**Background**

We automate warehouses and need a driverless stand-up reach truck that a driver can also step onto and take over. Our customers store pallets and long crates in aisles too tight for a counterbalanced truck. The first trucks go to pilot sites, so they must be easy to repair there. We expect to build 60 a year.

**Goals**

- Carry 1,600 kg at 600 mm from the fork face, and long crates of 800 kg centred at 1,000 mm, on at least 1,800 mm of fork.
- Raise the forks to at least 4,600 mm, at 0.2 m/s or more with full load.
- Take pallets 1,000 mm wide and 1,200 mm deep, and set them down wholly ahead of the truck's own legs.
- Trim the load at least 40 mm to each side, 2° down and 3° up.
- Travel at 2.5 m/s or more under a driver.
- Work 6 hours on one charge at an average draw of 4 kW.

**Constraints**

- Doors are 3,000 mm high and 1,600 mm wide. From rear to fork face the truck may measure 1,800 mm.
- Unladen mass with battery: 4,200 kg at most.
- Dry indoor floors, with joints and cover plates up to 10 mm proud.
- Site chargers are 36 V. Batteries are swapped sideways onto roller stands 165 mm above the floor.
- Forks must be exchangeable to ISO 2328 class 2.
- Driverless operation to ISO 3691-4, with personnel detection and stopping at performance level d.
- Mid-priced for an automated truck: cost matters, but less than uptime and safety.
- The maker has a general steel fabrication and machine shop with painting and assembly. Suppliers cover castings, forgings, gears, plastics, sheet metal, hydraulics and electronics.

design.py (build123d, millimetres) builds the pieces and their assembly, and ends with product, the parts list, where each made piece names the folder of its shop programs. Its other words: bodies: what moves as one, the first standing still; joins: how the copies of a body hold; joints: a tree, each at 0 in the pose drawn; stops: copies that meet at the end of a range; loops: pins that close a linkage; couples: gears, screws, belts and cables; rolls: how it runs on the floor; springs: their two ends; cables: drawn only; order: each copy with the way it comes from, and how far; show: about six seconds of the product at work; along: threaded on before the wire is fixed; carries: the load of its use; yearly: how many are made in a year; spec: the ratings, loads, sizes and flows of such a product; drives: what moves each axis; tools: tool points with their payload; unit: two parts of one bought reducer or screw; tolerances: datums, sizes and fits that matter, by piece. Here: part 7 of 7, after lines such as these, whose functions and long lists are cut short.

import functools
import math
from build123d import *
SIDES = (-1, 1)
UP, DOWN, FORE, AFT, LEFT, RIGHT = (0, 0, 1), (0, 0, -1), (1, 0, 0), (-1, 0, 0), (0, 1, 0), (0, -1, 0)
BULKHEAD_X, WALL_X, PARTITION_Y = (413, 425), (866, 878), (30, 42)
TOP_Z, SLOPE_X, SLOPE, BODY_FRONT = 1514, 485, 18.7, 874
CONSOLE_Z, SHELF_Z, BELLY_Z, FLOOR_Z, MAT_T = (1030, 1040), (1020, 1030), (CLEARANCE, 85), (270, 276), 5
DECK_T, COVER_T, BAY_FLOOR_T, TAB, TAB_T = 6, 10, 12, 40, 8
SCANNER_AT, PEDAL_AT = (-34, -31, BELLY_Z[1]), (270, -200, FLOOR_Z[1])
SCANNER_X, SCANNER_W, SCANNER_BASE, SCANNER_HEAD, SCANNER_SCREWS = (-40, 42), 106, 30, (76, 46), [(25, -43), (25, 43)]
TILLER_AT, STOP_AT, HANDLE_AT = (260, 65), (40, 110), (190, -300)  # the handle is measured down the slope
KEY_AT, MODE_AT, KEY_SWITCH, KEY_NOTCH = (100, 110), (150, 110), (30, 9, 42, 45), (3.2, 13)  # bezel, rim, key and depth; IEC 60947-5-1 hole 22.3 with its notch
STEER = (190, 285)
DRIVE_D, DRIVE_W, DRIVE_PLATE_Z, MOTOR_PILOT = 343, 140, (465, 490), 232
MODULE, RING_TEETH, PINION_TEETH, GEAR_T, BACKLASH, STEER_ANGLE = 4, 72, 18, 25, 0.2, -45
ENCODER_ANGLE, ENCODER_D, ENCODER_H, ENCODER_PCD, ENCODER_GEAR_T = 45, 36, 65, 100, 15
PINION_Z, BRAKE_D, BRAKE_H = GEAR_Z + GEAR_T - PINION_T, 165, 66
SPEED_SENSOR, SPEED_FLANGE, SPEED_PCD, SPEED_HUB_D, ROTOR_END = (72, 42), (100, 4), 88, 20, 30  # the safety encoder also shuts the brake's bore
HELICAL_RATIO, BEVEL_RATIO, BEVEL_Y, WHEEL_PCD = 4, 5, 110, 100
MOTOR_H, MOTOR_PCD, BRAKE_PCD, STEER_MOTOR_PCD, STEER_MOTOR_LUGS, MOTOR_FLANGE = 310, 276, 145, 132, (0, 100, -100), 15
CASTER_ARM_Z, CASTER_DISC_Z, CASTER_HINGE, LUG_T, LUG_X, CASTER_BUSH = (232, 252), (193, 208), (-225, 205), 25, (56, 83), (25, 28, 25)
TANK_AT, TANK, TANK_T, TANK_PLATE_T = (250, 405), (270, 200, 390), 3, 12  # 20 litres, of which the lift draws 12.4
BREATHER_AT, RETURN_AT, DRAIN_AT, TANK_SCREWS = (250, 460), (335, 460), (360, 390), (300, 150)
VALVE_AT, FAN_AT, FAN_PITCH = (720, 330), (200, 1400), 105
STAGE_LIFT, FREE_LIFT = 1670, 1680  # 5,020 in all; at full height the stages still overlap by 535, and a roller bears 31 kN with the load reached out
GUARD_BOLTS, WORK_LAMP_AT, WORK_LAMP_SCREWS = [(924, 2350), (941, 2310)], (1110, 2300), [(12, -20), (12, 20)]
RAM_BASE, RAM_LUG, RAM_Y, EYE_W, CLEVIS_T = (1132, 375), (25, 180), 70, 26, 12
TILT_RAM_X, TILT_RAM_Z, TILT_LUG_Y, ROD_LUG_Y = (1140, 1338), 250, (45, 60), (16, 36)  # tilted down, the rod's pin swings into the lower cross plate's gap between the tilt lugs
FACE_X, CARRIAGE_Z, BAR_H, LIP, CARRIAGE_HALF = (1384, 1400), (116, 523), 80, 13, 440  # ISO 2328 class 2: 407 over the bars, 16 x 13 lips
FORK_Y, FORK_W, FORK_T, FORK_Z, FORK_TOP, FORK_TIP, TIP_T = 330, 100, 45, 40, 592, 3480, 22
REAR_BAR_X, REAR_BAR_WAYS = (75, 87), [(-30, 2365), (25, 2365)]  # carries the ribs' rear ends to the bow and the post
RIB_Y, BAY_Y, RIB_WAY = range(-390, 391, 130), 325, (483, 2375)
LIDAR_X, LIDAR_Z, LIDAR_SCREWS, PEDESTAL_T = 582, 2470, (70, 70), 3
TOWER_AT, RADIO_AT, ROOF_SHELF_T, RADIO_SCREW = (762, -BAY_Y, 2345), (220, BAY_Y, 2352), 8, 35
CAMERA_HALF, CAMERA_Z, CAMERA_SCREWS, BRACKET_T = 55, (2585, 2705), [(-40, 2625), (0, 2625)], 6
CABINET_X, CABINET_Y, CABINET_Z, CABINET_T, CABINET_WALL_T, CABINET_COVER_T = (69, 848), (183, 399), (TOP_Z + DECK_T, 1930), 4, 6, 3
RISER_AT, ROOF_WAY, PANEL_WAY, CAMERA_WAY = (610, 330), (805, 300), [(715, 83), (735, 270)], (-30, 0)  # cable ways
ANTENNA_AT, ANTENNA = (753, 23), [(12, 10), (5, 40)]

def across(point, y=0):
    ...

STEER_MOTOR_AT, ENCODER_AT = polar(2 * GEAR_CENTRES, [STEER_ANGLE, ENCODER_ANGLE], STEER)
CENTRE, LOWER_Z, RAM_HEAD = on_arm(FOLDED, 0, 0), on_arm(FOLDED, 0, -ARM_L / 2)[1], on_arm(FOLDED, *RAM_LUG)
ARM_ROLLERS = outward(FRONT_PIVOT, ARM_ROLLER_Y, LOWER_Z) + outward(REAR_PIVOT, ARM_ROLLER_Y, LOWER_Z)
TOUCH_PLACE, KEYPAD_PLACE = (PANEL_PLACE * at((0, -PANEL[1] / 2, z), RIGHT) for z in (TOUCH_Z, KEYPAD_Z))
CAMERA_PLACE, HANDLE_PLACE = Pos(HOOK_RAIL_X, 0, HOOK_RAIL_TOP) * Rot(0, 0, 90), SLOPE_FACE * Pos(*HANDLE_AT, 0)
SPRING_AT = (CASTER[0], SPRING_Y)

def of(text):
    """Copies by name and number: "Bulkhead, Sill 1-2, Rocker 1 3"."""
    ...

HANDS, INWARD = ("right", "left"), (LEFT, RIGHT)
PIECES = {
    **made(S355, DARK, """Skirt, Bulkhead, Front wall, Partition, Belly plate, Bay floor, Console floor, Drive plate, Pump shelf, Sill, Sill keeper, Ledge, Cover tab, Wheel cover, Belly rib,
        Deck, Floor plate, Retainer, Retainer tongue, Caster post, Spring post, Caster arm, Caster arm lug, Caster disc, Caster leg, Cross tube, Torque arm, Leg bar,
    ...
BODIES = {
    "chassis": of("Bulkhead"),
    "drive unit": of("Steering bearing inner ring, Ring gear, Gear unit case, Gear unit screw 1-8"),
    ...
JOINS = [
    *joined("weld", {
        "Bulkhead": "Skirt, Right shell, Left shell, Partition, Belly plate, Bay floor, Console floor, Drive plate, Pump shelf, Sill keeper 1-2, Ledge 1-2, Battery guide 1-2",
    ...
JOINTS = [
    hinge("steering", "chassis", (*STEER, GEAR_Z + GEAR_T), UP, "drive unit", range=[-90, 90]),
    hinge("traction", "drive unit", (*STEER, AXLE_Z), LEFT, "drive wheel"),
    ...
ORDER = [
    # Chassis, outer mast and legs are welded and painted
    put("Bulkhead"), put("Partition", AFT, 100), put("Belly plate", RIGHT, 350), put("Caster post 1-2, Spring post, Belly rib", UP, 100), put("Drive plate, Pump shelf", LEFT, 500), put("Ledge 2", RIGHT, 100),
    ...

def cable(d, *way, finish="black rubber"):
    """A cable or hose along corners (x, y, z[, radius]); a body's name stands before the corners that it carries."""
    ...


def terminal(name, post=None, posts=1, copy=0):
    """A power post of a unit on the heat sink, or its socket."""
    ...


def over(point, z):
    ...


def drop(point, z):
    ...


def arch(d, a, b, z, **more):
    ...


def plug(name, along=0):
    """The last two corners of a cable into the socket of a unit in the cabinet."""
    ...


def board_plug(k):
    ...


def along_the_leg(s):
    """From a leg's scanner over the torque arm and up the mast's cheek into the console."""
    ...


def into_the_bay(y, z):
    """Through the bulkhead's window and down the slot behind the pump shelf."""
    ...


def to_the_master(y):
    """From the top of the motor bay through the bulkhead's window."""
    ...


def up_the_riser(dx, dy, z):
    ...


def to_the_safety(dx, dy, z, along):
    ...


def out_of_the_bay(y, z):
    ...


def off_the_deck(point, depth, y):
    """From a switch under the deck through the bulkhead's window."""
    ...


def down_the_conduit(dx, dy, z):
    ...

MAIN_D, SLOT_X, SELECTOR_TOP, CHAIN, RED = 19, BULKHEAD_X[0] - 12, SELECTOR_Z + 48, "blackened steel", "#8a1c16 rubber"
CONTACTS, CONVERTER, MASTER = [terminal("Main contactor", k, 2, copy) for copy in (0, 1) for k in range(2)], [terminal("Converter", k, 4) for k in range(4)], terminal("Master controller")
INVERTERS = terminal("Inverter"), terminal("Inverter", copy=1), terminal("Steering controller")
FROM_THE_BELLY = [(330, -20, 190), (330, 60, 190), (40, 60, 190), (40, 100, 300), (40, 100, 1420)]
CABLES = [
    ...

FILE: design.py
    cable(6, terminal("Steering controller"), over(terminal("Steering controller"), 1240), (520, 262, 1240), *into_the_bay(262, 880), *drop((*ENCODER_AT, DRIVE_PLATE_Z[0] + ENCODER_H), 860)),
    *(arch(6, MASTER, unit, 1180) for unit in (*INVERTERS, terminal("Converter"))),
    cable(5, *off_the_deck(KEY_AT, KEY_SWITCH[3], 143), (680, 143, 1185), (700, 0, 1300), *drop(terminal("Converter"), 1300)),
    cable(4, (BULKHEAD_X[1] + 38, *FAN_AT), (500, *FAN_AT), (500, FAN_AT[0], 1310), *drop(MASTER, 1310)),
    cable(6, (*TILLER_AT, TOP_Z - 14), (*TILLER_AT, 1420), *to_the_master(105)),
    cable(6, tuple((HANDLE_PLACE * Pos(0, 0, COVER_T - 24)).position), tuple((HANDLE_PLACE * Pos(0, 0, -130)).position), *drop(MASTER, 1320)),
    cable(5, (PEDAL_AT[0] + 50, PEDAL_AT[1], FLOOR_Z[1]), (PEDAL_AT[0] + 50, PEDAL_AT[1], 190), *FROM_THE_BELLY, *to_the_master(90)),
    # Into the cabinet: 24 V, CAN, the valve coils and the safety circuit
    cable(8, CONVERTER[1], over(CONVERTER[1], 1330), *up_the_riser(0, -20, 1330), (560, 234, 1640), *plug("Safety controller", -15)),
    cable(6, MASTER, over(MASTER, 1350), *up_the_riser(-16, -10, 1350), (300, 264, 1600), *plug("Computer", 20)),
    cable(8, (VALVE_AT[0], VALVE_AT[1] - 48, CONSOLE_Z[1] + 110), (VALVE_AT[0], VALVE_AT[1] - 48, 1250), *up_the_riser(18, 0, 1250), *board_plug(1)),
    *(cable(5, coil, over(coil, 1365 + dy), *to_the_safety(dx, dy, 1365 + dy, along)) for coil, dx, dy, along in ((terminal("Main contactor"), 16, -16, -5), (terminal("Main contactor", copy=1), 8, -10, -8))),
    *(cable(6, unit, over(unit, 1330 + 10 * k), *to_the_safety(8 * k - 8, 5 * k - 12, 1330 + 10 * k, 2 + 3 * k)) for k, unit in enumerate(INVERTERS)),  # torque off
    cable(6, (STEER[0] + BRAKE_D / 2, STEER[1], DRIVE_PLATE_Z[1] + MOTOR_H + 30), (380, 250, DRIVE_PLATE_Z[1] + MOTOR_H + 30), *out_of_the_bay(180, 900), *to_the_safety(-8, -2, 1290, 12)),  # brake
    cable(6, (STEER[0] + SPEED_SENSOR[0] / 2, STEER[1], 880), *out_of_the_bay(281, 880), *to_the_safety(0, 4, 1270, 17)),
    cable(6, (ENCODER_AT[0] + 8, ENCODER_AT[1], DRIVE_PLATE_Z[0] + ENCODER_H), (ENCODER_AT[0] + 8, ENCODER_AT[1], 845), *out_of_the_bay(272, 845), *to_the_safety(-17, 3, 1260, -13)),
    cable(6, *off_the_deck(STOP_AT, 45, 115), *to_the_safety(-14, 14, 1250, 5)), cable(6, *off_the_deck(MODE_AT, KEY_SWITCH[3], 158), *to_the_safety(20, 12, 1280, -17)),
    cable(6, (SCANNER_AT[0] + SCANNER_X[1], 6, 100), (30, 6, 100), (30, 6, 244), (78, 6, 244), (110, 10, 190), (330, 10, 190), *FROM_THE_BELLY[1:], (SLOT_X, 125, 1420), (SLOT_X, 125, 1185), (590, 125, 1185),
          *to_the_safety(0, 14, 1250, 15)),
    *(cable(6, *along_the_leg(s), *up_the_riser(10 * s, 24, 1320), (590 + 10 * s, 234, 1680), *plug("Safety controller", -10 + 4 * s)) for s in SIDES),

    cable(7, *plug("Computer", 0)[::-1], (400, 264, 1700), *plug("Safety controller", 0)), cable(7, *plug("Safety controller", 10)[::-1], *board_plug(0)),
    cable(6, *plug("Safety controller", 20)[::-1], *board_plug(3)),
    # Roof sensors and signals, lamps and touch panel
    cable(18, (LIDAR_X, -BAY_Y, LIDAR_Z), (LIDAR_X, -BAY_Y, 2325), (600, 275, 2325), (690, 275, 2180, 200), (ROOF_WAY[0] - 8, ROOF_WAY[1] - 8, 2020, 100), (ROOF_WAY[0] - 8, ROOF_WAY[1] - 8, 1720), (400, 240, 1720), (270, 240, 1687), plug("Computer")[1]),
    cable(14, (*TOWER_AT[:2], TOWER_AT[2] - 18), (*TOWER_AT[:2], 2270), (690, 290, 2270), (745, 290, 2160, 150), (ROOF_WAY[0] + 10, ROOF_WAY[1], 2070, 80), (ROOF_WAY[0] + 10, ROOF_WAY[1], 1680), *board_plug(2)),
    *(cable(5, (WORK_LAMP_AT[0] - 40, s * 425, WORK_LAMP_AT[1]), (1045, s * 425, WORK_LAMP_AT[1]), (1045, s * 425, 2160), (820, s * 425, 2160), (820, s * 380, 2160), (820, s * 380, 2250), (812, 315, 2250),
            (ROOF_WAY[0] + 4 * s, ROOF_WAY[1] + 16, 2000), (ROOF_WAY[0] + 4 * s, ROOF_WAY[1] + 16, 1660), *board_plug(2)) for s in SIDES),
    cable(8, (-95, 35, 2600), (-135, 35, 2600), (-135, 20, 2450), (*CAMERA_WAY, 2450), (*CAMERA_WAY, REAR_BAR_WAYS[0][1]), (40, *REAR_BAR_WAYS[0]), (RIB_WAY[0], -30, 2370), (RIB_WAY[0], BAY_Y, 2370), *down_the_conduit(-5, -4, 1880), (300, 264, 1880), *plug("Computer", -10)),
    cable(6, (RADIO_AT[0] + 99, BAY_Y + 20, RADIO_AT[2] - 15), (400, BAY_Y + 20, RADIO_AT[2] - 15), (520, BAY_Y + 20, 2385), *down_the_conduit(-4, 6, 1890), (280, 264, 1890), *plug("Computer", -20)),
    *(cable(5, *start, over(start[-1], REAR_BAR_WAYS[1][1]), (130, start[-1][1], REAR_BAR_WAYS[1][1]), (RIB_WAY[0] + dx, start[-1][1], 2381), (RIB_WAY[0] + dx, BAY_Y, 2381), *down_the_conduit(6, dx / 2, 1900), (690, 327, 1840), (690, 327, 1650), *board_plug(2))
      for start, dx in ((((1, 20, 2225), (25, 20, 2225)), -7), (((78, 30, 2158), (78, 30, 2110), (40, 30, 2110)), 7))),
    *(cable(6, tuple(face.position), tuple((face * Pos(0, 0, -60)).position), (PANEL_WAY[0][0] + dx, PANEL_WAY[0][1], 1860), (PANEL_WAY[0][0] + dx, PANEL_WAY[0][1], 1958), (PANEL_WAY[1][0] + dx, PANEL_WAY[1][1], 1958),
            (PANEL_WAY[1][0] + dx, PANEL_WAY[1][1], 1760), (x, 234, 1740), *plug(unit, 18)) for face, dx, x, unit in ((TOUCH_PLACE, -4, 400, "Computer"), (KEYPAD_PLACE, 4, 660, "Safety controller"))),
    cable(3, (*ANTENNA_AT, CABINET_Z[1] + BRACKET_T - 10), (*ANTENNA_AT, 1890), (PANEL_WAY[0][0], PANEL_WAY[0][1] - 6, 1890), (PANEL_WAY[0][0], PANEL_WAY[0][1] - 6, 1966), (PANEL_WAY[1][0], PANEL_WAY[1][1] + 6, 1966),
          (PANEL_WAY[1][0], PANEL_WAY[1][1] + 6, 1770), (400, 234, 1755), *plug("Computer", 30)),
]

product = {
    "name": "Autonomous reach truck",
    "yearly": 60,
    "pieces": PIECES,
    "bodies": BODIES,
    "joins": JOINS,
    "joints": JOINTS,
    "loops": [
        {"between": ["rear frame", "arm roller 3"], "at": list(ARM_ROLLERS[2].position), "axis": LEFT, "type": "slot", "along": UP},
        {"between": ["front frame", "arm roller 1"], "at": list(ARM_ROLLERS[0].position), "axis": LEFT, "type": "slot", "along": UP},
        *({"between": [f"{hand} reach rod", "inner arms"], "at": across(RAM_HEAD, s * RAM_Y), "axis": LEFT} for hand, s in zip(HANDS, SIDES)),
        {"between": ["tilt rod", "tilt frame"], "at": (TILT_RAM_X[1], 0, TILT_RAM_Z), "axis": LEFT}],
    "couples": [
        {"follows": "steering pinion", "drive": "steering", "ratio": -RING_TEETH / PINION_TEETH, "between": of("Pinion, Ring gear")},
        {"follows": "encoder pinion", "drive": "steering", "ratio": -RING_TEETH / PINION_TEETH, "between": of("Steering encoder pinion, Ring gear")},
        {"follows": "bevel shaft", "drive": "traction", "ratio": BEVEL_RATIO, "between": of("Gear unit bevel shaft, Gear unit output"), "unit": True},
        {"follows": "traction rotor", "drive": "bevel shaft", "ratio": -HELICAL_RATIO, "between": of("Gear unit input pinion, Gear unit bevel shaft"), "unit": True},
        # The two lift stages follow through leaf chains
        {"follows": "inner stage", "drive": "mast lift", "ratio": 1, "cable": True},
        {"follows": "free ram", "drive": "free lift", "ratio": 0.5, "cable": True}],
    "stops": [{"joint": "caster arm", "at": 0, "between": of("Caster arm, Large washer 5")}, {"joint": "caster arm", "at": 3, "between": of("Caster arm, Spring post")},
              *({"joint": f"{hand} rocker", "at": end, "between": of(f"Load axle {k}, Wheel box side {k}")} for hand, k in zip(HANDS, (1, 3)) for end in (-4, 4))],
    "springs": [{"copy": "Caster spring-1", "from": ["chassis", (*SPRING_AT, BELLY_Z[1])], "to": ["caster arm", (*SPRING_AT, CASTER_ARM_Z[0])]}],
    "rolls": {"along": FORE, "driven_by": "traction", "wheels": [["traction", "Drive wheel-1"], *([f"caster wheel {k}", f"Caster wheel-{k}"] for k in (1, 2)), *([f"load wheel {k}", f"Load wheel-{k}"] for k in range(1, 5))]},
    # The cylinders are rated at 140 bar and peak at the relief valve's 175 bar: the lifts and the tilt as they raise the load, the sideshift pulling,
    # the reach pulling at its shortest lever (81 mm, folded). Their "brake" is a load check valve
    # One lift valve feeds both lifts, and the free lift runs out first as it needs less pressure (86 bar against 101); they are listed as two drives
    # Traction gives its rated torque up to 2.3 m/s, and the motor's 5.6 kW from there to its top speed
    "drives": [
        {"joint": "traction", "by": of("Traction motor stator, Traction motor rotor"), "rated": 400, "peak": 1100, "speed": 1000, "brake": True, "with": "steering"},
        {"joint": "steering", "by": of("Steering motor, Steering motor output"), "rated": 400, "peak": 800, "speed": 60},
        {"joint": "mast lift", "by": of("Lift cylinder barrel, Lift cylinder rod"), "rated": 68000, "peak": 86000, "speed": 120, "brake": True},
        {"joint": "free lift", "by": of("Free lift cylinder barrel, Free lift cylinder rod"), "rated": 35000, "peak": 43000, "speed": 240, "brake": True},
        {"joint": "reach", "by": of("Reach cylinder barrel, Reach cylinder rod"), "rated": 1700, "peak": 2100, "speed": 12, "brake": True},
        {"joint": "tilt", "by": of("Tilt cylinder barrel, Tilt cylinder rod"), "rated": 18000, "peak": 23000, "speed": 3, "brake": True},
        {"joint": "sideshift", "by": of("Sideshift cylinder barrel, Sideshift cylinder rod"), "rated": 20000, "peak": 25000, "speed": 50, "brake": True}],
    # The truck's rating, at 600 mm from the fork face.
    "tools": [{"on": "Fork-1", "at": (FACE_X[1] + FORK_T + 600, 0, FORK_Z + FORK_T), "payload_kg": 1600}],
    "carries": [{"on": of("Fork 1-2"), "newtons": 15700}, {"on": of("Floor mat"), "newtons": 1200}],
    "tolerances": {"together": [["Leg bar", "Wheel box side"]]},
    "cables": CABLES,
    "order": ORDER,
    "show": [
        {"move": {"traction": 180, "free lift": 250}, "seconds": 1.2},
        {"move": {"reach": 48, "sideshift": 45, "tilt": -2}, "seconds": 1.1},
        {"move": {"free lift": FREE_LIFT, "tilt": 4}, "seconds": 1.2},
        {"move": {"reach": 0, "sideshift": 0, "mast lift": 950}, "seconds": 1.4},
        {"move": {"mast lift": 0, "free lift": 250, "tilt": 0, "traction": 0}, "seconds": 1.5},
        {"move": {"steering": 90, "free lift": 0}, "seconds": 0.8}],
    "spec": {"grams": 3750000, "volts": 36, "watts": 4000, "run_hours": 6,
             "flows": [{"of": "oil", "bar": 0.1, "in": (*RETURN_AT, SHELF_Z[1] - 30), "out": (*TANK_AT, SHELF_Z[1] - 30), "bore": 20}],  # through the tank
             "work": [{"drive": "free lift", "by": "fluid", "out": "free lift", "travel": FREE_LIFT, "newtons": 15700, "rated": 35000},
                      {"drive": "reach", "by": "fluid", "out": "reach", "travel": 50, "newtons": 1200000, "rated": 1700000}]},
}
